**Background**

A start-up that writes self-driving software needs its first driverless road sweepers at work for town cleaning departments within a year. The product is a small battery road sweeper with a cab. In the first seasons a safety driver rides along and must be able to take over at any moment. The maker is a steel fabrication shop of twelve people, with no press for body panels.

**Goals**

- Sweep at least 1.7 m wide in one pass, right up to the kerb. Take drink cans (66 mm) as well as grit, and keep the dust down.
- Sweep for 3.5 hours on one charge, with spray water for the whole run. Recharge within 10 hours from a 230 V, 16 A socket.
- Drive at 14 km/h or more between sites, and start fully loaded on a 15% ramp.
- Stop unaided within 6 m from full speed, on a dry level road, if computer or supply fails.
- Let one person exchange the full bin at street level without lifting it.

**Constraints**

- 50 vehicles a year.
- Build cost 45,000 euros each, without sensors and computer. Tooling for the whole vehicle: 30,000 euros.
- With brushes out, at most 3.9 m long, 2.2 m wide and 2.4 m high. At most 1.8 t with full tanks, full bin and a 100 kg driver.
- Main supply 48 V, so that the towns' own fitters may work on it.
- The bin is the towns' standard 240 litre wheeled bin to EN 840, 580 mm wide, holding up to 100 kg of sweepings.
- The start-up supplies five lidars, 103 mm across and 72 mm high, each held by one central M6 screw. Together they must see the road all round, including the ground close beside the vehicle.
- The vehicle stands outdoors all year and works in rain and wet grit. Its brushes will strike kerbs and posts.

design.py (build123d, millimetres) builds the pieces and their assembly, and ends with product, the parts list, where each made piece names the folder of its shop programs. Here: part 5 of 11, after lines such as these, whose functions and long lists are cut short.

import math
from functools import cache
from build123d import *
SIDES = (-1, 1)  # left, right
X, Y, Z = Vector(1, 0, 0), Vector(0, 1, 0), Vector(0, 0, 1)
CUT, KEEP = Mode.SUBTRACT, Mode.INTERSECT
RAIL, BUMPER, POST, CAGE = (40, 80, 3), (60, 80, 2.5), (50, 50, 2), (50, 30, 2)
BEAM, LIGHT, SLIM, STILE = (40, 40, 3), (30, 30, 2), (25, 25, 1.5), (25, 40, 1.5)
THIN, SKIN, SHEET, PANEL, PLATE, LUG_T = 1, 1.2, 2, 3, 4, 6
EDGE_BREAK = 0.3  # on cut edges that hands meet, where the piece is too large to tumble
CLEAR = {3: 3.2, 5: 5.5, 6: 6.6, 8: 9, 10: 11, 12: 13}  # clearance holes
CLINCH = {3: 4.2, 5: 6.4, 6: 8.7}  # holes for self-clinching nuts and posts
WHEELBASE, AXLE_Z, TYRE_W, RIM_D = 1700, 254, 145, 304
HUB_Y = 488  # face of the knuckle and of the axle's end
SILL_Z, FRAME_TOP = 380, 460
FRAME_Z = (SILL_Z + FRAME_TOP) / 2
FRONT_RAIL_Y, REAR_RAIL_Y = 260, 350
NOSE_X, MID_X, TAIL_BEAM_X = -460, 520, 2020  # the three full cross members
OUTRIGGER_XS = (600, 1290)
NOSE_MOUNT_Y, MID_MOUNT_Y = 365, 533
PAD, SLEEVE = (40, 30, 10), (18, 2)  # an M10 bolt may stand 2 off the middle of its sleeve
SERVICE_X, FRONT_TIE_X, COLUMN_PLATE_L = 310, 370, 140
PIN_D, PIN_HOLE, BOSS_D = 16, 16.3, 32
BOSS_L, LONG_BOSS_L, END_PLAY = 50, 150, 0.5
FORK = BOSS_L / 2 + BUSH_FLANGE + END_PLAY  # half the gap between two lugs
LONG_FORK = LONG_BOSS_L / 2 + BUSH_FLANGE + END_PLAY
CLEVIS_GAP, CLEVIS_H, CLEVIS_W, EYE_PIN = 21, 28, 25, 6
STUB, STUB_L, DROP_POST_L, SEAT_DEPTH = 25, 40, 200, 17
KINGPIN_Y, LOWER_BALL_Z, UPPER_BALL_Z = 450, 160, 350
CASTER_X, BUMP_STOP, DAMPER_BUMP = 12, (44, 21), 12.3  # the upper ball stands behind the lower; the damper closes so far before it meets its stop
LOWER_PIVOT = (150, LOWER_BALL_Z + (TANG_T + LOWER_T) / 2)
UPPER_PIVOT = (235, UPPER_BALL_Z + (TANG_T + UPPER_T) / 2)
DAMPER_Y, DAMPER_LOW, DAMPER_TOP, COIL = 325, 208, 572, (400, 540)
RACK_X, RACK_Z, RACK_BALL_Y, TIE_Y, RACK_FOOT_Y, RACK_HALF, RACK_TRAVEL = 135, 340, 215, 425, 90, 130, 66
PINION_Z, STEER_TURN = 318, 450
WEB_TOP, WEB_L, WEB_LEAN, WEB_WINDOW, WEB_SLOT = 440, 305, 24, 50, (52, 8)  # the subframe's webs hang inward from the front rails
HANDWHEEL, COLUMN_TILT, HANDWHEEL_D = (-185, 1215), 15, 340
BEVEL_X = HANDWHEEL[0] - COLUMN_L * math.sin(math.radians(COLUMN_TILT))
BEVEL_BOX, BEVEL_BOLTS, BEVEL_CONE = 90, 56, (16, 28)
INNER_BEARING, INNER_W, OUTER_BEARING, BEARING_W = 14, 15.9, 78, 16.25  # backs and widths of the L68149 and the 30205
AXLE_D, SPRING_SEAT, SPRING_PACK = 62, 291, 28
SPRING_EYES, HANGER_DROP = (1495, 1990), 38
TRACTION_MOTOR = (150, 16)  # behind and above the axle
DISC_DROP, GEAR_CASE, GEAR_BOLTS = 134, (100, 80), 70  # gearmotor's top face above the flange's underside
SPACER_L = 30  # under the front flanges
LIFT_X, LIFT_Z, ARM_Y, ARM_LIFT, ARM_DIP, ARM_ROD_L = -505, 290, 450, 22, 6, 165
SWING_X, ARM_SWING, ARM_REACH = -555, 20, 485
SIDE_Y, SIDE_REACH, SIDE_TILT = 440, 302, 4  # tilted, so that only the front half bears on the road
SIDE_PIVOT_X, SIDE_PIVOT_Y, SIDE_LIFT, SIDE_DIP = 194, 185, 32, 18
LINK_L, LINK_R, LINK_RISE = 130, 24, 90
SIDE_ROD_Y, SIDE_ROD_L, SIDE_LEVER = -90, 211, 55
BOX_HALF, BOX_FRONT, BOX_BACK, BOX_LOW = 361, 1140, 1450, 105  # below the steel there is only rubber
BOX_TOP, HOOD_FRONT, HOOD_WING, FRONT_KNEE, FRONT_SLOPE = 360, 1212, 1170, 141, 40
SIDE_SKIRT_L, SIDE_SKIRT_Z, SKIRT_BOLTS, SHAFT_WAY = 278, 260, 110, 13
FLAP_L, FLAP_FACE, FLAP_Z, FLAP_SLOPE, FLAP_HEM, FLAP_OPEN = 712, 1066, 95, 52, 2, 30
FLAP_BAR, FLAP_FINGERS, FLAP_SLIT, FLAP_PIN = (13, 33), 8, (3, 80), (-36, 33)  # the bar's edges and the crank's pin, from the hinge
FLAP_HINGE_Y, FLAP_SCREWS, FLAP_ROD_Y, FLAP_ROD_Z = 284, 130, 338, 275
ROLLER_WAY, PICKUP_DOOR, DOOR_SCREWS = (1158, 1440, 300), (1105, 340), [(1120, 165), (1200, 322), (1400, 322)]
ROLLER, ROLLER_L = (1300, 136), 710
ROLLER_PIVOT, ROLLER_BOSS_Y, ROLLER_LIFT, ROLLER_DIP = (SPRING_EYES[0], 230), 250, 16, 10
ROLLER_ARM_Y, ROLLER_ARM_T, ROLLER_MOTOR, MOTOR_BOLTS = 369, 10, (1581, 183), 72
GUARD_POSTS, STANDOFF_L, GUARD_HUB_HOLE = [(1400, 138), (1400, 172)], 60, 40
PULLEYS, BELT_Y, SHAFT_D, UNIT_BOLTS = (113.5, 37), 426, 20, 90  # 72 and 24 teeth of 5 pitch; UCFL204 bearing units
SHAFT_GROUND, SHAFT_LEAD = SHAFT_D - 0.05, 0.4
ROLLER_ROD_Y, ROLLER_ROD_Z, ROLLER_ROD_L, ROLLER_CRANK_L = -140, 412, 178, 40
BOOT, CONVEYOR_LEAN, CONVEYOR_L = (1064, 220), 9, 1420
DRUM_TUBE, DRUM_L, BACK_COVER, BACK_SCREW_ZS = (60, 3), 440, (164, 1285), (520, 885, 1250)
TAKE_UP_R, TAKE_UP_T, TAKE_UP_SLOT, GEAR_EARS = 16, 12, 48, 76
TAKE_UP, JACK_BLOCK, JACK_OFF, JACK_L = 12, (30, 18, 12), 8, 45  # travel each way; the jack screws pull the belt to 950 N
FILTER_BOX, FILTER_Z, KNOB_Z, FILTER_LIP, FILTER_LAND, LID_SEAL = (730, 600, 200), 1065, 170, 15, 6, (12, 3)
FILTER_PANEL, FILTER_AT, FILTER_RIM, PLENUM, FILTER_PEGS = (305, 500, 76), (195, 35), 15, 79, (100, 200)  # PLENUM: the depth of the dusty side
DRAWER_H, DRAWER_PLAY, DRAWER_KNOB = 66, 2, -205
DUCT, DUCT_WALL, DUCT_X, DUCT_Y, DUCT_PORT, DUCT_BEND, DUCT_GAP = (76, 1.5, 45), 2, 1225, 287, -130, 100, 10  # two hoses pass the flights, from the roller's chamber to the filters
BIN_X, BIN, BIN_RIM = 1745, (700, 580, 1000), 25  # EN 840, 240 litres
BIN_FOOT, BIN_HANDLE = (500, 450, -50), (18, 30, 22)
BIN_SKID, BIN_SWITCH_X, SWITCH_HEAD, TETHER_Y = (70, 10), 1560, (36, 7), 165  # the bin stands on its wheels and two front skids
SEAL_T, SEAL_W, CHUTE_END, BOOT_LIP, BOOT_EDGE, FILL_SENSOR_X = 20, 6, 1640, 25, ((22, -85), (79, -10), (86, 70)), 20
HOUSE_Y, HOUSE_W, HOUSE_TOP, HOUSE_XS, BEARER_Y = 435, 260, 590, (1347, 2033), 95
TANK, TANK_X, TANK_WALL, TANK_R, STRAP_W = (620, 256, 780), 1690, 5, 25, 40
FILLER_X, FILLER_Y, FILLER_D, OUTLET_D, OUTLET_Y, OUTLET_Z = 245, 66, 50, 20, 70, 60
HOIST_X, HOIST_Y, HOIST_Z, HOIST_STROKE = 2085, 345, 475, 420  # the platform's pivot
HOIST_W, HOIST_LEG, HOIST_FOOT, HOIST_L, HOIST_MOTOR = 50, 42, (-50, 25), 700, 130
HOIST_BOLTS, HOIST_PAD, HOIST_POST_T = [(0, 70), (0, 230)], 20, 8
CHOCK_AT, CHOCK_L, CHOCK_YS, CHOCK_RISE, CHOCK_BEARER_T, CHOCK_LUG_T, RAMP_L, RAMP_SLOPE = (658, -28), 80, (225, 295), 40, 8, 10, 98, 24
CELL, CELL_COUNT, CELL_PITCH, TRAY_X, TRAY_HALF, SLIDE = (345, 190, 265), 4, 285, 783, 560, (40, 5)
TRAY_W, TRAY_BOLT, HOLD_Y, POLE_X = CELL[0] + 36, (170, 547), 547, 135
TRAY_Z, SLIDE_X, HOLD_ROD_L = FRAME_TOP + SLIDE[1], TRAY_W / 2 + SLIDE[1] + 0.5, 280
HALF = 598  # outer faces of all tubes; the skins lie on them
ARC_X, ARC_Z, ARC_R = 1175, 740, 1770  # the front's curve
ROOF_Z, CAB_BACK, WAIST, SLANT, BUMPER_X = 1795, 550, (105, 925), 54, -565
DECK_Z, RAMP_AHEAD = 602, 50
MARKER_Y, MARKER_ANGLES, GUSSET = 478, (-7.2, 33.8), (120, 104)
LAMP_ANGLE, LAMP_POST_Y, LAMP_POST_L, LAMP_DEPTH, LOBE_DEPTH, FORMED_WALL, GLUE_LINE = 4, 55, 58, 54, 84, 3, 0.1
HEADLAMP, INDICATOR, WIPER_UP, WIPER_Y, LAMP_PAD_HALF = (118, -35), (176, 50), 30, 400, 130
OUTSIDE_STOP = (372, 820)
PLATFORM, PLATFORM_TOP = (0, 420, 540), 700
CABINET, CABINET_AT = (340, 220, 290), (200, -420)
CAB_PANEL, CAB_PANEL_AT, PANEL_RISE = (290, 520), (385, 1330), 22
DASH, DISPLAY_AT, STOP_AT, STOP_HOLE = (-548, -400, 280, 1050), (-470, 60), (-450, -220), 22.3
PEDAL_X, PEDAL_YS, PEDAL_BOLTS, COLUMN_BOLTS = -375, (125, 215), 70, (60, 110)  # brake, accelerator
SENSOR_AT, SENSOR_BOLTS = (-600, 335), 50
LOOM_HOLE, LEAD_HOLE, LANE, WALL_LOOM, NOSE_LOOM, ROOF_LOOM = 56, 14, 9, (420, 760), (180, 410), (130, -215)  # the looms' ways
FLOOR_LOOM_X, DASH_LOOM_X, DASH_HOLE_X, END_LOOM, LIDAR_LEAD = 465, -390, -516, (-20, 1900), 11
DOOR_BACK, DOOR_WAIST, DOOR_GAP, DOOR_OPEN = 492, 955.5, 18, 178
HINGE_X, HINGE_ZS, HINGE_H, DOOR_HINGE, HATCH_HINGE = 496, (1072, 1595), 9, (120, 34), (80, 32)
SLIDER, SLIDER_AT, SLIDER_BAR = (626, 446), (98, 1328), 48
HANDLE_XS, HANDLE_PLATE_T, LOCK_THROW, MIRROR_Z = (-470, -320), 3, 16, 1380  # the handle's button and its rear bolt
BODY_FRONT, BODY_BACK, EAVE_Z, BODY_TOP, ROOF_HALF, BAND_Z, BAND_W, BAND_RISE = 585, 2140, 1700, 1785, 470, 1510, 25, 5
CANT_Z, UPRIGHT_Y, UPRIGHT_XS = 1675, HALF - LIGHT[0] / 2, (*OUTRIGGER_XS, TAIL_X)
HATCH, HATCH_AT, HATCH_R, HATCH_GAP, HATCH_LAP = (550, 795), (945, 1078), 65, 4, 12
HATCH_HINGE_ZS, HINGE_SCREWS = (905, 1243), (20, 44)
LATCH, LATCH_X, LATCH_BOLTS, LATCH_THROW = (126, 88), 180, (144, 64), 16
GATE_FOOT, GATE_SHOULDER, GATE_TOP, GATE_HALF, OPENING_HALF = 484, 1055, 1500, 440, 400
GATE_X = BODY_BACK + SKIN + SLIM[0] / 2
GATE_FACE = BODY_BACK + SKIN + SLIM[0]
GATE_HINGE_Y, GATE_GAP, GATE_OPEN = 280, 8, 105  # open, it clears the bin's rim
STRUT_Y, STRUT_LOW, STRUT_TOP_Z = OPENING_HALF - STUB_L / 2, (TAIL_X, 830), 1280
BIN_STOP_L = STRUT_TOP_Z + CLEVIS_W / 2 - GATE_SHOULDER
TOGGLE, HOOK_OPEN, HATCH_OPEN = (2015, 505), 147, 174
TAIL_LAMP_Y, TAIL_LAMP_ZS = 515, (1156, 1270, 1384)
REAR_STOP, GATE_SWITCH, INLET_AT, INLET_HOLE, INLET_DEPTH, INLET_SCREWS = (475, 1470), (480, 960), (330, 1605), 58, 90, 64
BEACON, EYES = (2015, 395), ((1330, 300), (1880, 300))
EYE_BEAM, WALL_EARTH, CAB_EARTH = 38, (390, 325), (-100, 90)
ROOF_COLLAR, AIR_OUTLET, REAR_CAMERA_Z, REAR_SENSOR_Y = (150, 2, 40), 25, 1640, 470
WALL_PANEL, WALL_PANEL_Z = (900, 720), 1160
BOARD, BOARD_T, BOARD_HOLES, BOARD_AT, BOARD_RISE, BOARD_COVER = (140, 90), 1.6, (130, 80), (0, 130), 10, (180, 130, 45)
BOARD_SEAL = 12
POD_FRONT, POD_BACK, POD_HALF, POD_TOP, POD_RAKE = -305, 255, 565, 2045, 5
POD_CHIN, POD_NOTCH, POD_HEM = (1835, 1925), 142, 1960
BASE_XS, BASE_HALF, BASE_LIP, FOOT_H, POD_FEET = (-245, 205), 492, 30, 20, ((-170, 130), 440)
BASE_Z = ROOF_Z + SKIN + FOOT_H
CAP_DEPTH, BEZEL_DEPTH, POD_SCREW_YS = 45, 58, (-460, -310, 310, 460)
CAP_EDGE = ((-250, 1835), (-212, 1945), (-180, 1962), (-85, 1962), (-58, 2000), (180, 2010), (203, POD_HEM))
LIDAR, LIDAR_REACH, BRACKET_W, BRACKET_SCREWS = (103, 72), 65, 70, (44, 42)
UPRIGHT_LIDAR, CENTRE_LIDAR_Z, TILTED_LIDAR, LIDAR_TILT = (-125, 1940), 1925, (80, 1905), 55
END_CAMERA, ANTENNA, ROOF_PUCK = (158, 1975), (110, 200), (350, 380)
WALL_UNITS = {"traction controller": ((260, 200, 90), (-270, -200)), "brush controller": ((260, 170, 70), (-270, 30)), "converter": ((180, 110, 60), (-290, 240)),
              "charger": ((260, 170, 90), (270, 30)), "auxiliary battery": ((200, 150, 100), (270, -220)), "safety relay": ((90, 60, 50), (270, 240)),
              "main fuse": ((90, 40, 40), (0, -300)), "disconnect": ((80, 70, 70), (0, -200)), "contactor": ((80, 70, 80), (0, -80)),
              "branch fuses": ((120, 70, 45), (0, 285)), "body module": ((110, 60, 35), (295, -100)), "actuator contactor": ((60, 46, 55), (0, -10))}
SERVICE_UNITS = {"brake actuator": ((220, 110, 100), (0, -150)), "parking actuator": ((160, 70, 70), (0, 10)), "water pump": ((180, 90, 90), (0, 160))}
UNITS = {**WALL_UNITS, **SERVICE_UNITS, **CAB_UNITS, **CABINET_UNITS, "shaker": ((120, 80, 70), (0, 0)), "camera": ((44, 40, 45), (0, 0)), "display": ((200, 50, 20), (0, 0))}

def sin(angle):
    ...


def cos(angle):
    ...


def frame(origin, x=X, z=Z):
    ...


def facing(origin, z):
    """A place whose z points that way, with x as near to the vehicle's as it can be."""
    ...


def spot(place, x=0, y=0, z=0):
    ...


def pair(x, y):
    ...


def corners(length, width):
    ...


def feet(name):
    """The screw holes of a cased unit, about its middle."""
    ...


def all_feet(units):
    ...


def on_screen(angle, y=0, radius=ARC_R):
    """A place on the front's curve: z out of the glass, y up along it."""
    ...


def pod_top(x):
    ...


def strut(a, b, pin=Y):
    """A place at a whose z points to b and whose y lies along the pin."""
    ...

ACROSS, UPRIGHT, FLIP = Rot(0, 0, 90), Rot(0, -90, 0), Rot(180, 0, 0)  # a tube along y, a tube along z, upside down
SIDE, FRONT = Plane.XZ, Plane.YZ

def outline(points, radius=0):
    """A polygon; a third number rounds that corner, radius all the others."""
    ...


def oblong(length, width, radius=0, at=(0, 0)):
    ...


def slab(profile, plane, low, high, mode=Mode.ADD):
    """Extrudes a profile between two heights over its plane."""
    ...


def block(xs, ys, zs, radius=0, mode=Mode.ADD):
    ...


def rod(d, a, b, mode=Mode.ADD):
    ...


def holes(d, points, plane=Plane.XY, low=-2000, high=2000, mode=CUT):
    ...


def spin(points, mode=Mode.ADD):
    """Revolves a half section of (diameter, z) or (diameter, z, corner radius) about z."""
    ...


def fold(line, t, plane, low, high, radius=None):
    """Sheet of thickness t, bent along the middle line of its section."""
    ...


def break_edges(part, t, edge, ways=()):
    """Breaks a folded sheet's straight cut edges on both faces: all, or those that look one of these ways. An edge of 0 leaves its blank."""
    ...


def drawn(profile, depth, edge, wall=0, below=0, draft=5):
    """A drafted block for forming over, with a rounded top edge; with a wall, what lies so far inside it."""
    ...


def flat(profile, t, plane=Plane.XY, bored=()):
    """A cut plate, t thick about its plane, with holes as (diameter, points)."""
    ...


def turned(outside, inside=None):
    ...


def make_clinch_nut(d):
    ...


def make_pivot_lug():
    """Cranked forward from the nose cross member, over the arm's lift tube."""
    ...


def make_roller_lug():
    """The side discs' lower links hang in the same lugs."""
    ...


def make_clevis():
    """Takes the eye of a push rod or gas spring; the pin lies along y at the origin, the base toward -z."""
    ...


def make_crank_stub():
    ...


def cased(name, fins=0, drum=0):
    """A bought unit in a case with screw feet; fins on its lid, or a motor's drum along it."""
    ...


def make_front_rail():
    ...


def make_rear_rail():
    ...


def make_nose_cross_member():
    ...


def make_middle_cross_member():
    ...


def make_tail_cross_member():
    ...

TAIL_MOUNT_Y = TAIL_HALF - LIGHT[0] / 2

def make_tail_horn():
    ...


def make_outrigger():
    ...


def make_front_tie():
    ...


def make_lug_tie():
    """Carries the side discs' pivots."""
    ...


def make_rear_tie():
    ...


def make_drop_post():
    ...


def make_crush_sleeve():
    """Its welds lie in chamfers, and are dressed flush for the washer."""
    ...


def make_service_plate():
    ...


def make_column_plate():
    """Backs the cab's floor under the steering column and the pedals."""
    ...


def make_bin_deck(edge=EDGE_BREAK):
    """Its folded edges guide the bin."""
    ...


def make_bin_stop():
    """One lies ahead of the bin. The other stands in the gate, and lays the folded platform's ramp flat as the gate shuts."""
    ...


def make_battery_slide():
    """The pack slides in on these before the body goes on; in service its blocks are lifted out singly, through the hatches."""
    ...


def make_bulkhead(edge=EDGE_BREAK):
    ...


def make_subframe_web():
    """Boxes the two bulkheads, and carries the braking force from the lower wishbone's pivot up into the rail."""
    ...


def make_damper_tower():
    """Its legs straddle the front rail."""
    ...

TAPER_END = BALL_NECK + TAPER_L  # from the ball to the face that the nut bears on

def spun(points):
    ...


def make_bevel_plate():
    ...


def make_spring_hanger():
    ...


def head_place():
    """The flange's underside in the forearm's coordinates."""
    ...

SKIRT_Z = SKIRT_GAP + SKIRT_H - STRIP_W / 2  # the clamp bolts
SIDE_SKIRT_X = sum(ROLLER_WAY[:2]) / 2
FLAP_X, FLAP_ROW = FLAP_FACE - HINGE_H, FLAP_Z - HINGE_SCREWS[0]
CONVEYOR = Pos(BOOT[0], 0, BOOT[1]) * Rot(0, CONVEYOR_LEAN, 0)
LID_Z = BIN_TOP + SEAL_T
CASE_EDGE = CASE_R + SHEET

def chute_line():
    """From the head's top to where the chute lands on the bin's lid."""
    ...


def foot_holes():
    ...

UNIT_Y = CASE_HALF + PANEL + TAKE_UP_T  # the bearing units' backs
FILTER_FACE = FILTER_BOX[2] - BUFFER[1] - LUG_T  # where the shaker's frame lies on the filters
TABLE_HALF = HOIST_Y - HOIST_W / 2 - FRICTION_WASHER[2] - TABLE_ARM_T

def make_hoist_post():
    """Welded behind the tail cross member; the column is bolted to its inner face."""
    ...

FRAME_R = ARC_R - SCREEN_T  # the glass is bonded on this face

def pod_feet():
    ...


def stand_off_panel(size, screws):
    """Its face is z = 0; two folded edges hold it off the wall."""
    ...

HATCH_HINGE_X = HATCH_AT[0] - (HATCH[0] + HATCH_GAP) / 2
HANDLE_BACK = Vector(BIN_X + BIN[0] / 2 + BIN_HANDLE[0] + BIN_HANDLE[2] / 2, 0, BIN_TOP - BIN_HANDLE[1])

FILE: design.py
def make_bin_buffer():
    """Drawn as the bin's handle squeezes it, by 30%; it holds the bin against its stop."""
    with BuildPart() as part:
        block((HANDLE_BACK.X - GATE_X + SLIM[0] / 2, 0), (-BIN_STOP_L / 2, BIN_STOP_L / 2), (-SLIM[1] / 2, SLIM[1] / 2))
    return part.part


STRUT_TOP = (GATE_FACE - CLEVIS_H, STRUT_TOP_Z)
GATE_PIN = Vector(GATE_FACE + SKIN + HINGE_H, 0, GATE_TOP + GATE_GAP / 2)
STRUT_L = math.dist(STRUT_LOW, STRUT_TOP)
STRUT_OPEN = spot(Pos(GATE_PIN) * Rot(0, -GATE_OPEN, 0) * Pos(-GATE_PIN), STRUT_TOP[0], 0, STRUT_TOP_Z)
STRUT_STROKE = math.dist(STRUT_LOW, (STRUT_OPEN.X, STRUT_OPEN.Z)) - STRUT_L


@cache
def make_gas_spring_tube():
    """Hangs from its eye at the origin, along z."""
    with BuildPart() as part:
        spin([(0, 6), (10, 6), (18, 22), (18, STRUT_L - 50), (8.1, STRUT_L - 50), (8.1, 48 + STRUT_STROKE), (15.1, 48 + STRUT_STROKE), (15.1, 26), (0, 26)])
        rod(18, (0, -10, 0), (0, 10, 0))
        holes(6.2, [(0, 0)], SIDE)
    return part.part


@cache
def make_gas_spring_rod():
    with BuildPart() as part:
        spin([(0, -6), (8, -6), (8, 48 - STRUT_L), (15, 48 - STRUT_L), (15, 40 - STRUT_L), (0, 40 - STRUT_L)])
        rod(18, (0, -10, 0), (0, 10, 0))
        holes(6.2, [(0, 0)], SIDE)
    return part.part


TOGGLE_REACH = GATE_X - TOGGLE[0]


@cache
def make_toggle_base():
    with BuildPart() as part:
        block((-14, 95), (-17, 17), (0, 3), 3)
        for s in SIDES:
            slab(outline([(-12, 0), (20, 0), (8, 24, 6), (-10, 24, 6)]), SIDE, *sorted((s * 9.1, s * 13)))
            block((70, 90), (s * 9, s * 12), (0, 18))
        rod(6, (0, -10, 15), (0, 10, 15))
    return part.part


@cache
def make_toggle_hook():
    with BuildPart() as part:
        slab(outline([(-8, 7, 5), (TOGGLE_REACH + 14, 7), (TOGGLE_REACH + 14, 15), (110, 15), (95, 23), (-8, 23, 5)]), SIDE, -9, 9)
        block((TOGGLE_REACH - 16, TOGGLE_REACH + 5), (-5.2, 5.2), (0, 30), mode=CUT)
        holes(6.1, [(0, 15)], SIDE)
    return part.part


@cache
def make_toggle_keeper():
    with BuildPart() as part:
        block((-9, 9), (-15, 15), (0, 4), 2)
        slab(outline([(-5, 0), (5, 0), (5, 16), (2, 20), (-5, 20)]), SIDE, -5, 5)
    return part.part


# ---------------------------------------------------------------- electrics
def board_holes():
    return [(BOARD_AT[0] + x, BOARD_AT[1] + y) for x, y in corners(*BOARD_HOLES)]


def board_cover_holes():
    return [(BOARD_AT[0] + s * (BOARD_COVER[0] / 2 + 16), BOARD_AT[1]) for s in SIDES]


def make_wall_panel():
    return stand_off_panel(WALL_PANEL, [(CLINCH[6], all_feet(WALL_UNITS) + board_cover_holes() + [WALL_EARTH]), (CLINCH[3], board_holes())])


def make_control_board():
    """Takes CAN from the computer, drives the brushes' push rods, and switches the pump and the safety relay."""
    with BuildPart() as part:
        slab(oblong(*BOARD, 3), Plane.XY, 0, BOARD_T)
        holes(CLEAR[3], corners(*BOARD_HOLES))
    return part.part


def make_board_cover():
    half, width, top = BOARD_COVER[0] / 2, BOARD_COVER[1], BOARD_COVER[2]
    with BuildPart() as part:
        fold([(-half - 28, SHEET / 2), (-half, SHEET / 2), (-half, top), (half, top), (half, SHEET / 2), (half + 28, SHEET / 2)], SHEET, SIDE, -width / 2, width / 2)
        holes(CLEAR[6], [(x - BOARD_AT[0], 0) for x, _ in board_cover_holes()], high=10)
    return part.part


@cache
def make_board_seal():
    """Shuts an end of the board's cover; the leads lie side by side in its slit."""
    half, top = (BOARD_COVER[0] - SHEET) / 2, BOARD_COVER[2] - SHEET / 2
    with BuildPart() as part:
        slab(outline([(-half, 0), (half, 0), (half, top, 4), (-half, top, 4)]), SIDE, -BOARD_SEAL / 2, BOARD_SEAL / 2)
        slab(oblong(BOARD_HOLES[0], 7, 3, (0, BOARD_RISE + 4)), SIDE, -BOARD_SEAL, BOARD_SEAL, CUT)
    return part.part


def make_traction_controller():
    return cased("traction controller", 9)


def make_brush_controller():
    return cased("brush controller", 8)


def make_converter():
    return cased("converter", 6)


def make_charger():
    return cased("charger", 8)


def make_auxiliary_battery():
    return cased("auxiliary battery")


def make_safety_relay():
    return cased("safety relay")


def make_main_fuse():
    return cased("main fuse")


def make_branch_fuses():
    return cased("branch fuses")


def make_actuator_contactor():
    return cased("actuator contactor")


def inlet_screws():
    return corners(INLET_SCREWS, INLET_SCREWS)


def make_mains_inlet():
    """Sunk in the rear gable, behind a sprung lid; a contact tells that the lid is open."""
    with BuildPart() as part:
        slab(oblong(INLET_SCREWS + 16, INLET_SCREWS + 16, 8), Plane.XY, 0, PLATE)
        spin([(0, -INLET_DEPTH), (INLET_HOLE - 2, -INLET_DEPTH, 4), (INLET_HOLE - 2, 0), (64, 0), (64, 10), (68, 10), (68, 16, 4), (0, 16)])
        rod(10, (-16, 35, 8), (16, 35, 8))
        holes(CLEAR[5], inlet_screws())
    return part.part


def make_body_module():
    return cased("body module", 3)


def make_disconnect():
    return cased("disconnect")


def make_contactor():
    return cased("contactor")


def make_inverter():
    return cased("inverter", 3)


def make_breaker_box():
    return cased("breaker box")


def make_computer():
    return cased("computer", 5)


def make_network_switch():
    return cased("network switch")


# ---------------------------------------------------------------- sensor pod
POD_LID = Pos(POD_FRONT, 0, POD_TOP) * Rot(0, -POD_RAKE, 0)  # the cover's top face
LIP_XS = (BASE_XS[0] + BASE_LIP * 0.62, BASE_XS[1] - BASE_LIP * 0.62)


def under_lid(x, depth):
    return x, pod_top(x) - depth / cos(POD_RAKE)


def lid_point(x, y):
    return POD_LID * Pos((x - POD_FRONT) / cos(POD_RAKE), y)


def pod_screws():
    return [lid_point(x, y) for x in LIP_XS for y in POD_SCREW_YS]


def bracket_screws(u, z):
    return [(u + s * BRACKET_SCREWS[0] / 2, z + BRACKET_SCREWS[1]) for s in SIDES]


def front_screws():
    return bracket_screws(0, CENTRE_LIDAR_Z)


def make_pod_base():
    front, rear, low, deep = BASE_XS[0] + PANEL / 2, BASE_XS[1] - PANEL / 2, BASE_Z + PANEL / 2, SHEET + PANEL / 2
    with BuildPart() as part:
        fold([under_lid(front + BASE_LIP, deep), under_lid(front, deep), (front, low), (rear, low), under_lid(rear, deep), under_lid(rear - BASE_LIP, deep)], PANEL, SIDE, -BASE_HALF, BASE_HALF)
        holes(CLEAR[8], pod_feet(), high=BASE_Z + 10)
        holes(LOOM_HOLE, [ROOF_LOOM], high=BASE_Z + 10)
        holes(CLINCH[5], front_screws(), FRONT, high=0)
        holes(LEAD_HOLE, [(0, CENTRE_LIDAR_Z - LIDAR_LEAD)], FRONT, high=0)
        for place in pod_screws():
            holes(CLINCH[5], [(0, 0)], Plane(place), -10, 0)
    return part.part


def end_screws():
    return bracket_screws(*UPRIGHT_LIDAR) + bracket_screws(*TILTED_LIDAR)


def camera_screws():
    return [(END_CAMERA[0] + x, END_CAMERA[1]) for x, _ in feet("camera")]


@cache
def make_pod_base_end():
    front, rear = BASE_XS
    return flat(outline([(front, BASE_Z), (rear, BASE_Z), under_lid(rear, SHEET), under_lid(front, SHEET)], 7.5), PANEL, SIDE, [(CLINCH[5], end_screws()), (CLEAR[6], camera_screws()), (LEAD_HOLE, [END_LOOM, END_CAMERA, (UPRIGHT_LIDAR[0], UPRIGHT_LIDAR[1] - LIDAR_LEAD)])])


def cap_outline():
    return outline([(POD_FRONT, POD_CHIN[0]), *CAP_EDGE, (POD_BACK, POD_HEM), (POD_BACK, pod_top(POD_BACK), 40), (POD_FRONT, POD_TOP)], 16)


def make_pod_cover(edge=EDGE_BREAK):
    front, rear = POD_FRONT + SHEET / 2, POD_BACK - SHEET / 2
    with BuildPart() as part:
        fold([(front, POD_CHIN[0]), under_lid(front, SHEET / 2), under_lid(rear, SHEET / 2), (rear, POD_HEM)], SHEET, SIDE, -POD_HALF + SHEET, POD_HALF - SHEET)
        chin = [(POD_HALF, POD_CHIN[0] - 1), (POD_HALF, POD_CHIN[0]), (POD_NOTCH, POD_CHIN[1]), (POD_NOTCH, POD_TOP + 20)]
        slab(outline(chin + [(-y, z) for y, z in chin[::-1]]), FRONT, POD_FRONT - 1, POD_FRONT + 8, CUT)
        break_edges(part, SHEET, edge)
        for place in pod_screws():
            holes(CLEAR[5], [(0, 0)], Plane(place), -10, 10)
        for s in SIDES:
            holes(CLEAR[8], [(0, 0)], Plane(lid_point(ANTENNA[0], s * ANTENNA[1])), -10, 10)
    return part.part


@cache
def make_pod_cover_end():
    return flat(cap_outline(), SHEET, SIDE)


def cap_body(hand, wall=0, below=0):
    """The left cap (hand 1) is the side view as it stands; the right one is its mirror image."""
    profile = cap_outline()
    return drawn(profile if hand > 0 else mirror(profile, Plane.YZ), CAP_DEPTH, 9, wall, below)


def formed(body):
    with BuildPart() as part:
        add(body(0, 0))
        add(body(FORMED_WALL, 2), mode=CUT)
    return part.part


def make_left_pod_cap():
    return formed(lambda wall, below: cap_body(1, wall, below))


def make_right_pod_cap():
    return formed(lambda wall, below: cap_body(-1, wall, below))


def bezel_body(wall=0, below=0):
    """An arch round the middle lidar."""
    half = [(62, BASE_Z + 8), (118, BASE_Z + 8), (POD_NOTCH - 3, POD_CHIN[1], 60), (POD_NOTCH - 3, POD_TOP - 4)]
    return drawn(outline([(62, 1985)] + half + [(-y, *rest) for y, *rest in half[::-1]] + [(-62, 1985)], 16), BEZEL_DEPTH, 8, wall, below)


def make_pod_bezel():
    return formed(bezel_body)


def lidar_seat(tilt):
    """The lidar's foot on its bracket: hung under a level shelf, or standing on a tilted one."""
    if not tilt:
        return Pos(0, 0, LIDAR_REACH) * Rot(90, 0, 0)
    return Pos(0, 0, PANEL / 2) * Rot(tilt, 0, 0) * Pos(0, 0, 62) * Rot(-90, 0, 0) * Pos(0, 0, PANEL / 2)

def lidar_bracket(tilt):
    """z = 0 lies on the wall and y is up; the shelf leaves it at y = 0."""
    rise, reach = PANEL / 2 * (not tilt), 95 if tilt else LIDAR_REACH + 22
    with BuildPart() as part:
        fold([(BRACKET_SCREWS[1] + 12, PANEL / 2), (rise, PANEL / 2), (rise - reach * sin(tilt), PANEL / 2 + reach * cos(tilt))], PANEL, FRONT, -BRACKET_W / 2, BRACKET_W / 2)
        holes(CLEAR[5], bracket_screws(0, 0), high=5)
        holes(CLEAR[6], [(0, 0)], Plane(lidar_seat(tilt)), -5, 1)
    return part.part


@cache
def make_lidar_bracket():
    return lidar_bracket(0)


@cache
def make_tilted_lidar_bracket():
    return lidar_bracket(LIDAR_TILT)


@cache
def make_lidar_body():
    d, height = LIDAR
    return spun([(6, 0), (d, 0, 2), (d, 18), (d - 8, 18), (d - 8, height - 15), (d, height - 15), (d, height, 4), (0, height), (0, 12), (6, 12)])


@cache
def make_lidar_window():
    return turned([(LIDAR[0] - 2, 18), (LIDAR[0] - 2, LIDAR[1] - 15)], [(LIDAR[0] - 8, 18), (LIDAR[0] - 8, LIDAR[1] - 15)])


@cache
def make_camera():
    with BuildPart() as part:
        add(cased("camera"))
        rod(28, (0, 0, 40), (0, 0, 66))
    return part.part


@cache
def make_satellite_antenna():
    with BuildPart() as part:
        spin([(0, -20), (8, -20), (8, 0), (60, 0), (150, 8), (150, 15), (100, 30, 60), (0, 32)])
        holes(5, [(0, 0)], high=4)
    return part.part


@cache
def make_pod_foot():
    return turned([(8, -20), (8, 0), (30, 0), (30, FOOT_H), (8, FOOT_H), (8, FOOT_H + 20)])


# ---------------------------------------------------------------- where the pieces sit
def about(s):
    """The left-hand copy is the right-hand one turned round."""
    return Rot(0, 0, 90 - 90 * s)


def over(s):
    """Or turned over."""
    return Rot(90 - 90 * s, 0, 0)


def outward(x, y, z, s):
    """A place on one side of the vehicle: z points out of it, y up."""
    return frame((x, s * y, z), -s * X, s * Y)


def along(x, y, z, s):
    """The same with x rearward on both sides."""
    return frame((x, s * y, z), X, s * Y)


def at(place, points, z=0):
    return [place * Pos(x, y, z) for x, y in points]


def below(place, points, z=0):
    return [p * FLIP for p in at(place, points, z)]


def bushes(pivots, length=BOSS_L):
    return [p * over(s) * Pos(0, 0, length / 2) for p in pivots for s in SIDES]


def lugs(pivots):
    return [Pos(spot(p, z=s * (FORK + LUG_T / 2))) for p in pivots for s in SIDES]


def pins(pivots, grip):
    return [p * Pos(0, 0, grip / 2) for p in pivots]


def clips(pivots, grip, clip):
    return [p * Pos(0, 0, -grip / 2 - 0.3 - clip[2]) for p in pivots]


def clevis(pin, base):
    """At that pin, with its base that way."""
    return strut(pin, pin - base)


def eyes(*points):
    return [facing(p, Y if p.Y >= 0 else -Y) for p in points]


def set_screw(place, z, shaft=SHAFT_GROUND):
    return place * Pos(shaft / 2 + 6, 0, z) * Rot(0, 90, 0)


def unit(place, name):
    return place * Pos(*UNITS[name][1])


def cross_pin(hub, z):
    return hub * Pos(0, 0, z) * Rot(-90, 0, 0)


def nut_behind(place, t):
    return place * Pos(0, 0, -t) * FLIP


ORIGIN = Location()
GRIP, LONG_GRIP, EYE_GRIP = 2 * (FORK + LUG_T), 2 * (LONG_FORK + LUG_T), CLEVIS_GAP + 2 * PANEL
CLIP, EYE_CLIP = (12, 23, 1.3), (5, 11, 0.7)  # groove, outside, thickness

LOWER_PIVOTS, UPPER_PIVOTS = ([facing((0, s * y, z), X) for s in SIDES] for y, z in (LOWER_PIVOT, UPPER_PIVOT))
DAMPER_FEET, DAMPER_HEADS = ([facing((0, s * DAMPER_Y, z), -X) for s in SIDES] for z in (DAMPER_LOW, DAMPER_TOP))
LOWER_BALLS, UPPER_BALLS = ([frame((x, s * KINGPIN_Y, z), s * Y, up) for s in SIDES] for x, z, up in ((0, LOWER_BALL_Z, Z), (CASTER_X, UPPER_BALL_Z, -Z)))
TIE_BALLS = [Pos(RACK_X, s * TIE_Y, UPPER_BALL_Z) * FLIP for s in SIDES]
FRONT_WHEELS, REAR_WHEELS = ([outward(x, HUB_Y, AXLE_Z, s) for s in SIDES] for x in (0, WHEELBASE))
INNER_CONE, OUTER_CONE = Pos(0, 0, INNER_BEARING + INNER_W) * FLIP, Pos(0, 0, OUTER_BEARING - BEARING_W)
BALL_NUTS = [p * Pos(0, 0, TAPER_END) for p in LOWER_BALLS + UPPER_BALLS + TIE_BALLS]
SPRING_PIVOTS = [outward(x, REAR_RAIL_Y, SILL_Z - HANGER_DROP, s) for s in SIDES for x in SPRING_EYES]
SPRING_TOPS = [Pos(WHEELBASE, s * REAR_RAIL_Y, SPRING_SEAT + SPRING_PACK) for s in SIDES]
AXLE_STOPS = [Pos(WHEELBASE, s * REAR_RAIL_Y, SILL_Z - PAD[2]) for s in SIDES]
BEVEL = Pos(BEVEL_X, 0, PINION_Z)
COLUMN = BEVEL * Rot(0, COLUMN_TILT, 0)
AXLE_MOTOR = along(WHEELBASE + TRACTION_MOTOR[0], 20, AXLE_Z + TRACTION_MOTOR[1], -1)
SERVICE = Pos(SERVICE_X, 0, FRAME_TOP + PANEL)

LIFT_PIVOTS = [outward(LIFT_X, y, LIFT_Z, s) for s in SIDES for y in (FRONT_RAIL_Y, ARM_Y)]
LIFT_TUBE_X = LIFT_X + (BOSS_D + BEAM[0]) / 2
ARM_CRANKS = [Vector(LIFT_TUBE_X, s * FRONT_RAIL_Y, LIFT_Z - BEAM[1] / 2 - STUB_L - CLEVIS_H) for s in SIDES]
ARM_ANCHORS = [p + X * ARM_ROD_L for p in ARM_CRANKS]
ARMS = [Pos(SWING_X, s * ARM_Y, LIFT_Z) * Rot(0, 0, -s * ARM_SWING) for s in SIDES]
HEADS = [p * head_place() for p in ARMS]
FRONT_PLATES = [p * Pos(0, 0, -SPACER_L) for p in HEADS]
GUARD_Z = DISC_DROP + LUG_T + SKIN

SIDE_Z = ROLLER_PIVOT[1]
SIDE_PIVOTS = [outward(SIDE_PIVOT_X, SIDE_PIVOT_Y, SIDE_Z, s) for s in SIDES]
TOP_PIVOT = outward(SIDE_PIVOT_X, 0, SIDE_Z + LINK_RISE, 1)
LINK_ENDS = [Pos(LINK_L, 0, 0) * p for p in (*SIDE_PIVOTS, TOP_PIVOT)]
SIDE_CRANK = Vector(SIDE_PIVOT_X + SIDE_LEVER, SIDE_ROD_Y, SIDE_Z)
SIDE_ANCHOR = Vector(SIDE_PIVOT_X + BEAM[0] / 2 + CLEVIS_H, SIDE_ROD_Y, SIDE_Z + SIDE_ROD_L)
SIDE_ARMS = [Pos(FRONT_TIE_X + BEAM[0] / 2, s * SIDE_Y, SIDE_Z) * Rot(0, -SIDE_TILT, 0) for s in SIDES]
SIDE_HEADS = [p * Pos(SIDE_REACH, 0, BEAM[1] / 2 - DISC_DROP) for p in SIDE_ARMS]

ROLLER_PIVOTS = [outward(ROLLER_PIVOT[0], ROLLER_BOSS_Y, ROLLER_PIVOT[1], s) for s in SIDES]
ROLLER_ANCHOR = Vector(ROLLER_PIVOT[0] + RAIL[0] / 2 + STUB_L + CLEVIS_H, ROLLER_ROD_Y, ROLLER_ROD_Z)
ROLLER_CRANK = ROLLER_ANCHOR - Z * ROLLER_ROD_L
ROLLER_UNITS = [outward(ROLLER[0], ROLLER_ARM_Y + ROLLER_ARM_T, ROLLER[1], s) for s in SIDES]
BROOM, BIG_PULLEY = (along(ROLLER[0], y, ROLLER[1], 1) for y in (0, BELT_Y))
BROOM_MOTOR, SMALL_PULLEY = (along(ROLLER_MOTOR[0], y, ROLLER_MOTOR[1], s) for y, s in ((ROLLER_ARM_Y, 1), (-BELT_Y, -1)))  # the pulley's hub faces the motor
GUARD_FEET = [along(x, ROLLER_ARM_Y + ROLLER_ARM_T, z, 1) for x, z in GUARD_POSTS]
DOOR_BOLTS = [[outward(x, BOX_HALF + 2 * PANEL, z, s) for x, z in DOOR_SCREWS] for s in SIDES]
SIDE_SKIRTS = [outward(SIDE_SKIRT_X, BOX_HALF + PANEL, SIDE_SKIRT_Z, s) * FLIP for s in SIDES]
CROSS_SKIRT = frame((BOX_BACK, 0, SKIRT_Z), Y, X)
TRAILING = Pos(FLAP_X, 0, FLAP_Z) * Rot(0, FLAP_SLOPE - 90, 0) * Pos(-FLAP_X, 0, -FLAP_Z)
FLAP = TRAILING * frame((FLAP_FACE, 0, FLAP_ROW), Y, X)
FLAP_HINGES = [frame((FLAP_FACE, s * FLAP_HINGE_Y, FLAP_Z), Z, -X) for s in SIDES]
FLAP_CRANK = Vector(FLAP_X + FLAP_PIN[0], FLAP_ROD_Y, FLAP_Z + FLAP_PIN[1])
FLAP_ANCHOR = Vector(BOX_FRONT - PANEL / 2 - CLEVIS_H, FLAP_ROD_Y, FLAP_ROD_Z)
FLAP_ROD_L = (FLAP_CRANK - FLAP_ANCHOR).length
FLAP_EYES = [facing(p, -Y) for p in (FLAP_ANCHOR, FLAP_CRANK)]

BOOT_PLATES, HEAD_PLATES = ([CONVEYOR * outward(0, UNIT_Y, z, s) for s in SIDES] for z in (0, CONVEYOR_L))
BOOT_ENDS, HEAD_ENDS = ([CONVEYOR * along(0, DRUM_L / 2 - 8, z, s) for s in SIDES] for z in (0, CONVEYOR_L))
BELT_DRIVE = HEAD_PLATES[0] * Pos(0, 0, STANDOFF_L)
GEAR_POSTS = [(s * GEAR_EARS, 0) for s in SIDES]
CHUTE = CONVEYOR * strut(*[(x, 0, z) for x, z in chute_line()]) * Pos(SHEET / 2, 0, math.dist(*chute_line()) / 2) * UPRIGHT
FILTER = CONVEYOR * frame((-CASE_EDGE, 0, FILTER_Z), -Y, -X)
FILTER_LID = FILTER * Pos(0, 0, FILTER_BOX[2])
TAKE_UP_STUDS = [p for place in HEAD_PLATES for p in at(place, pair(TAKE_UP_SLOT, 0))]
JACKS = [p * Pos(0, -UNIT_BOLTS / 2 - TAKE_UP_R, JACK_OFF - TAKE_UP_T) * Rot(90, 0, 0) for p in HEAD_PLATES]  # at the screws' tips
FILL_SENSOR = Pos(BIN_X + FILL_SENSOR_X, 0, LID_Z) * FLIP
SHAKER = FILTER * frame((0, FILTER_AT[1], FILTER_FACE), Y, -Z)
DRAWERS = [FILTER * Pos(0, 0, (PLENUM + SKIN) / 2) * Rot(0, turn, 0) * Pos(FILTER_BOX[0] / 2, 0, 0) for turn in (0, 180)]
DRAWER_LOCKS = [p * facing((0, DRAWER_KNOB, 0), X) for p in DRAWERS]
DUCT_ENDS = [Pos(DUCT_X, s * DUCT_Y, BOX_TOP + PANEL / 2) for s in SIDES] + [FILTER * frame((-s * DUCT_Y, DUCT_PORT, 0), -Y, -Z) for s in SIDES]
TANKS = [Pos(TANK_X, s * HOUSE_Y, HOUSE_TOP) for s in SIDES]
OUTLETS = [p * facing((-TANK[0] / 2, OUTLET_Y, OUTLET_Z), -X) for p in TANKS]
FILLERS, SENDERS = ([p * Pos(FILLER_X, k * s * FILLER_Y, TANK[2]) for s, p in zip(SIDES, TANKS)] for k in SIDES)  # both caps lie inboard, in the tailgate's opening
HOIST = Pos(HOIST_X, 0, HOIST_Z)
HOISTS = [HOIST * Pos(0, s * HOIST_Y, 0) for s in SIDES]
TABLE = HOIST * UPRIGHT  # folded
TABLE_PIVOTS = [along(HOIST_X, TABLE_HALF, HOIST_Z, s) for s in SIDES]
CHOCK = TABLE * Pos(CHOCK_AT[0], 0, CHOCK_AT[1])
CHOCK_PIVOTS = [CHOCK * along(0, CHOCK_YS[0] - END_PLAY + CHOCK_LUG_T / 2, 0, s) for s in SIDES]
BIN_STOP_X = BIN_X + BIN_FOOT[2] - (BIN_FOOT[0] + SLIM[0]) / 2 - 0.8
BIN_SWITCH = Pos(BIN_SWITCH_X, 0, FRAME_TOP + PANEL)
TETHER_EYE = Vector(GATE_X - SLIM[0] / 2 - CLEVIS_H, TETHER_Y, GATE_TOP + GATE_GAP + SLIM[1] / 2)
TETHER_HOOK = Pos(HANDLE_BACK.X - BIN_HANDLE[2] / 2, TETHER_Y, HANDLE_BACK.Z)
TRAY = Pos(TRAY_X, 0, TRAY_Z)
CELLS = [(0, (k - (CELL_COUNT - 1) / 2) * CELL_PITCH) for k in range(CELL_COUNT)]
CELL_TURNS = [(-1) ** k for k in range(CELL_COUNT)]  # every second block is turned round, so that plus faces minus
HOLD_RODS, HOLD_Z = [(0, s * HOLD_Y) for s in SIDES], PANEL + CELL[2] - 20

CAB_MOUNTS = [(x, s * y) for x, y in ((NOSE_X, NOSE_MOUNT_Y), (MID_X, MID_MOUNT_Y)) for s in SIDES]
BODY_MOUNTS = [(x, s * y) for x, y in zip(UPRIGHT_XS, (UPRIGHT_Y, UPRIGHT_Y, TAIL_MOUNT_Y)) for s in SIDES]
CONVEYOR_MOUNTS = [(x, s * y) for x, y in foot_holes() for s in SIDES]
MARKERS = [on_screen(angle, s * MARKER_Y, FRAME_R) for angle in MARKER_ANGLES for s in SIDES]
LAMPS, WIPER = on_screen(LAMP_ANGLE, 0, ARC_R + 1), on_screen(LAMP_ANGLE, 0, FRAME_R - SHEET)
WIPER_AXIS = WIPER * Pos(0, WIPER_UP)
LAMP_POSTS = [(s * LAMP_POST_Y, 0) for s in SIDES]
HEADLAMPS, INDICATORS = (at(LAMPS, [(s * x, y) for s in SIDES], LOBE_DEPTH) for x, y in (HEADLAMP, INDICATOR))
OUTSIDE_STOPS = [outward(OUTSIDE_STOP[0], HALF + SKIN, OUTSIDE_STOP[1], s) for s in SIDES]
BRAKE_PEDAL, ACCELERATOR = (Pos(PEDAL_X, y, FRAME_TOP + SHEET) for y in PEDAL_YS)
CAB_PANELS = [frame((CAB_BACK - PANEL_RISE, s * CAB_PANEL_AT[0], CAB_PANEL_AT[1]), -Y, -X) for s in SIDES]
CAB_GROMMETS = [Pos(DASH_LOOM_X, -NOSE_LOOM[0], FRAME_TOP + SHEET / 2), Pos(*ROOF_LOOM, ROOF_Z + SKIN / 2)] + [Pos(FLOOR_LOOM_X, y, DECK_Z - SHEET / 2) for y, _ in pair(*WALL_LOOM)] + [facing((CAB_BACK + THIN / 2, y, z), X) for y, z in pair(*WALL_LOOM)]
COMPUTER = Pos(*CABINET_AT, PLATFORM_TOP)
DISPLAY = Pos(*DISPLAY_AT, DASH[3]) * ACROSS
SENSOR = frame((SENSOR_AT[0], 0, SENSOR_AT[1]), -Y, -X)
STRIKER_ANGLE = math.degrees(math.asin((DOOR_WAIST - ARC_Z) / (ARC_R - POST[1])))
DOOR_HINGES = [along(HINGE_X, HALF, z, s) for s in SIDES for z in HINGE_ZS]
LOCKS = [frame((sum(HANDLE_XS) / 2, s * (HALF - SLIM[0]), DOOR_WAIST), X, -s * Y) for s in SIDES]
WINDOWS = [along(SLIDER_AT[0], HALF, SLIDER_AT[1], s) for s in SIDES]

WALL = frame((BODY_FRONT + PANEL_RISE, 0, WALL_PANEL_Z), Y, X)
HATCHES = [outward(HATCH_AT[0], HALF, HATCH_AT[1], s) for s in SIDES]
HATCH_HINGES = [frame((HATCH_HINGE_X, s * (HALF + SKIN), z), -X, s * Y) for s in SIDES for z in HATCH_HINGE_ZS]
LATCHES = [along(HATCH_AT[0] + LATCH_X, HALF + SKIN, HATCH_AT[1], s) for s in SIDES]
GATE_HINGES = [frame((GATE_FACE + SKIN, s * GATE_HINGE_Y, GATE_PIN.Z), Z, X) for s in SIDES]
STRUT_FEET, STRUT_HEADS = ([Vector(x, s * STRUT_Y, z) for s in SIDES] for x, z in (STRUT_LOW, STRUT_TOP))
TOGGLES = [along(TOGGLE[0], HALF + SKIN, TOGGLE[1], s) for s in SIDES]
TAIL_LAMPS = [facing((BODY_BACK + SKIN, s * TAIL_LAMP_Y, z), X) for s in SIDES for z in TAIL_LAMP_ZS]
REAR_CAMERA = facing((GATE_FACE + SKIN, 0, REAR_CAMERA_Z), X)
REAR_STOPS, GATE_SWITCHES = ([facing((BODY_BACK + SKIN, s * y, z), X) for s in SIDES] for y, z in (REAR_STOP, GATE_SWITCH))
INLET = facing((GATE_FACE + SKIN, *INLET_AT), X)
REAR_BRACKETS = [Pos(TAIL_BEAM_X + RAIL[0] / 2 + SENSOR_AT[0], s * REAR_SENSOR_Y, 0) * about(-1) for s in SIDES]
REAR_SENSORS = [p * SENSOR for p in REAR_BRACKETS]
BEACONS = at(ORIGIN, [(BEACON[0], s * BEACON[1]) for s in SIDES], BODY_TOP + SKIN)
LIFTING_EYES = at(ORIGIN, [(x, s * y) for x, y in EYES for s in SIDES], BODY_TOP + SKIN)
PUCKS = at(ORIGIN, [(ROOF_PUCK[0], s * ROOF_PUCK[1]) for s in SIDES], ROOF_Z + SKIN)

POD_FACE = frame((BASE_XS[0], 0, 0), -Y, -X)
LEVEL_BRACKETS = [POD_FACE * Pos(0, CENTRE_LIDAR_Z)] + [outward(UPRIGHT_LIDAR[0], BASE_HALF + PANEL, UPRIGHT_LIDAR[1], s) for s in SIDES]
TILTED_BRACKETS = [outward(TILTED_LIDAR[0], BASE_HALF + PANEL, TILTED_LIDAR[1], s) for s in SIDES]
LIDARS = [p * lidar_seat(0) for p in LEVEL_BRACKETS] + [p * lidar_seat(LIDAR_TILT) for p in TILTED_BRACKETS]
LEAD_HOLES = [p * Pos(0, -LIDAR_LEAD) for p in LEVEL_BRACKETS] + [outward(END_LOOM[0], BASE_HALF + PANEL, END_LOOM[1], s) for s in SIDES]
CAMERAS = [outward(END_CAMERA[0], BASE_HALF + PANEL, END_CAMERA[1], s) for s in SIDES]
ANTENNAS = [lid_point(ANTENNA[0], s * ANTENNA[1]) for s in SIDES]


if __name__ == "__main__":
    assembly = Compound(children=[
        # Frame
        Pos(MID_X, 0, FRAME_Z) * ACROSS * make_middle_cross_member(),  # Middle cross member-1
        *[Pos(0, s * FRONT_RAIL_Y, FRAME_Z) * make_front_rail() for s in SIDES],  # Front rail
        *[Pos(0, s * REAR_RAIL_Y, FRAME_Z) * over(-s) * make_rear_rail() for s in SIDES],  # Rear rail
        Pos(NOSE_X, 0, FRAME_Z) * ACROSS * make_nose_cross_member(),  # Nose cross member-1
        Pos(TAIL_BEAM_X, 0, FRAME_Z) * ACROSS * make_tail_cross_member(),  # Tail cross member-1
        *[Pos(0, s * TAIL_MOUNT_Y, FRAME_Z) * make_tail_horn() for s in SIDES],  # Tail horn
        *[p * Pos(0, s * ((HOIST_W + HOIST_POST_T) / 2 + HOIST_PAD), 0) * make_hoist_post() for s, p in zip(SIDES, HOISTS)],  # Hoist post
        Pos(FRONT_TIE_X, 0, FRAME_Z) * ACROSS * make_front_tie(),  # Front tie-1
        *[Pos(x, 0, FRAME_Z) * ACROSS * make_rear_tie() for x in (*OUTRIGGER_XS, ROLLER_PIVOT[0])],  # Rear tie
        *[Pos(x, 0, FRAME_Z) * about(s) * ACROSS * make_outrigger() for x in OUTRIGGER_XS for s in SIDES],  # Outrigger
        *[p * UPRIGHT * make_crush_sleeve() for p in at(ORIGIN, CAB_MOUNTS + BODY_MOUNTS + CONVEYOR_MOUNTS, SILL_Z)],  # Crush sleeve
        *[Pos(s * (LONG_FORK + LUG_T / 2), 0, 0) * make_bulkhead() for s in SIDES],  # Bulkhead
        *[Pos(0, s * (FRONT_RAIL_Y - RAIL[0] / 2), WEB_TOP) * Rot(-s * WEB_LEAN, 0, 0) * Pos(0, -s * LUG_T / 2, 0) * make_subframe_web() for s in SIDES],  # Subframe web
        *[Pos(k * (FORK + LUG_T / 2), 0, 0) * about(s) * make_damper_tower() for s in SIDES for k in SIDES],  # Damper tower
        *[p * make_pivot_lug() for p in lugs(LIFT_PIVOTS)],  # Pivot lug
        Pos(SIDE_PIVOT_X, 0, SILL_Z + BEAM[1] / 2) * ACROSS * make_lug_tie(),  # Lug tie-1
        *[p * make_roller_lug() for p in lugs(SIDE_PIVOTS + ROLLER_PIVOTS)],  # Roller lug
        *[Pos(p.X + CLEVIS_H + BEAM[0] / 2, p.Y, SILL_Z - DROP_POST_L) * UPRIGHT * make_drop_post() for p in ARM_ANCHORS],  # Drop post
        Pos(ROLLER_ANCHOR - X * (CLEVIS_H + STUB_L)) * make_crank_stub(),  # Crank stub-1

        *[clevis(p, X) * make_clevis() for p in ARM_ANCHORS],  # Clevis
        *[clevis(p, -X) * make_clevis() for p in (SIDE_ANCHOR, ROLLER_ANCHOR)],  # Clevis
        *[Pos(p.position) * make_spring_hanger() for p in SPRING_PIVOTS],  # Spring hanger
        BEVEL * Pos(-(BEVEL_BOX + LUG_T) / 2, 0, 0) * make_bevel_plate(),  # Bevel plate-1
        Pos(0, 0, FRAME_TOP - LUG_T / 2) * make_column_plate(),  # Column plate-1
        SERVICE * Pos(0, 0, -PANEL / 2) * make_service_plate(),  # Service plate-1
        *[p * make_clinch_nut(6) for p in below(SERVICE, all_feet(SERVICE_UNITS), -PANEL)],  # Clinch nut M6
        *[Pos(TRAY_X + s * SLIDE_X, 0, FRAME_TOP) * about(s) * ACROSS * make_battery_slide() for s in SIDES],  # Battery slide
        Pos(0, 0, FRAME_TOP) * make_bin_deck(),  # Bin deck-1
        Pos(BIN_STOP_X, 0, FRAME_TOP + PANEL + SLIM[1] / 2) * ACROSS * make_bin_stop(),  # Bin stop-1
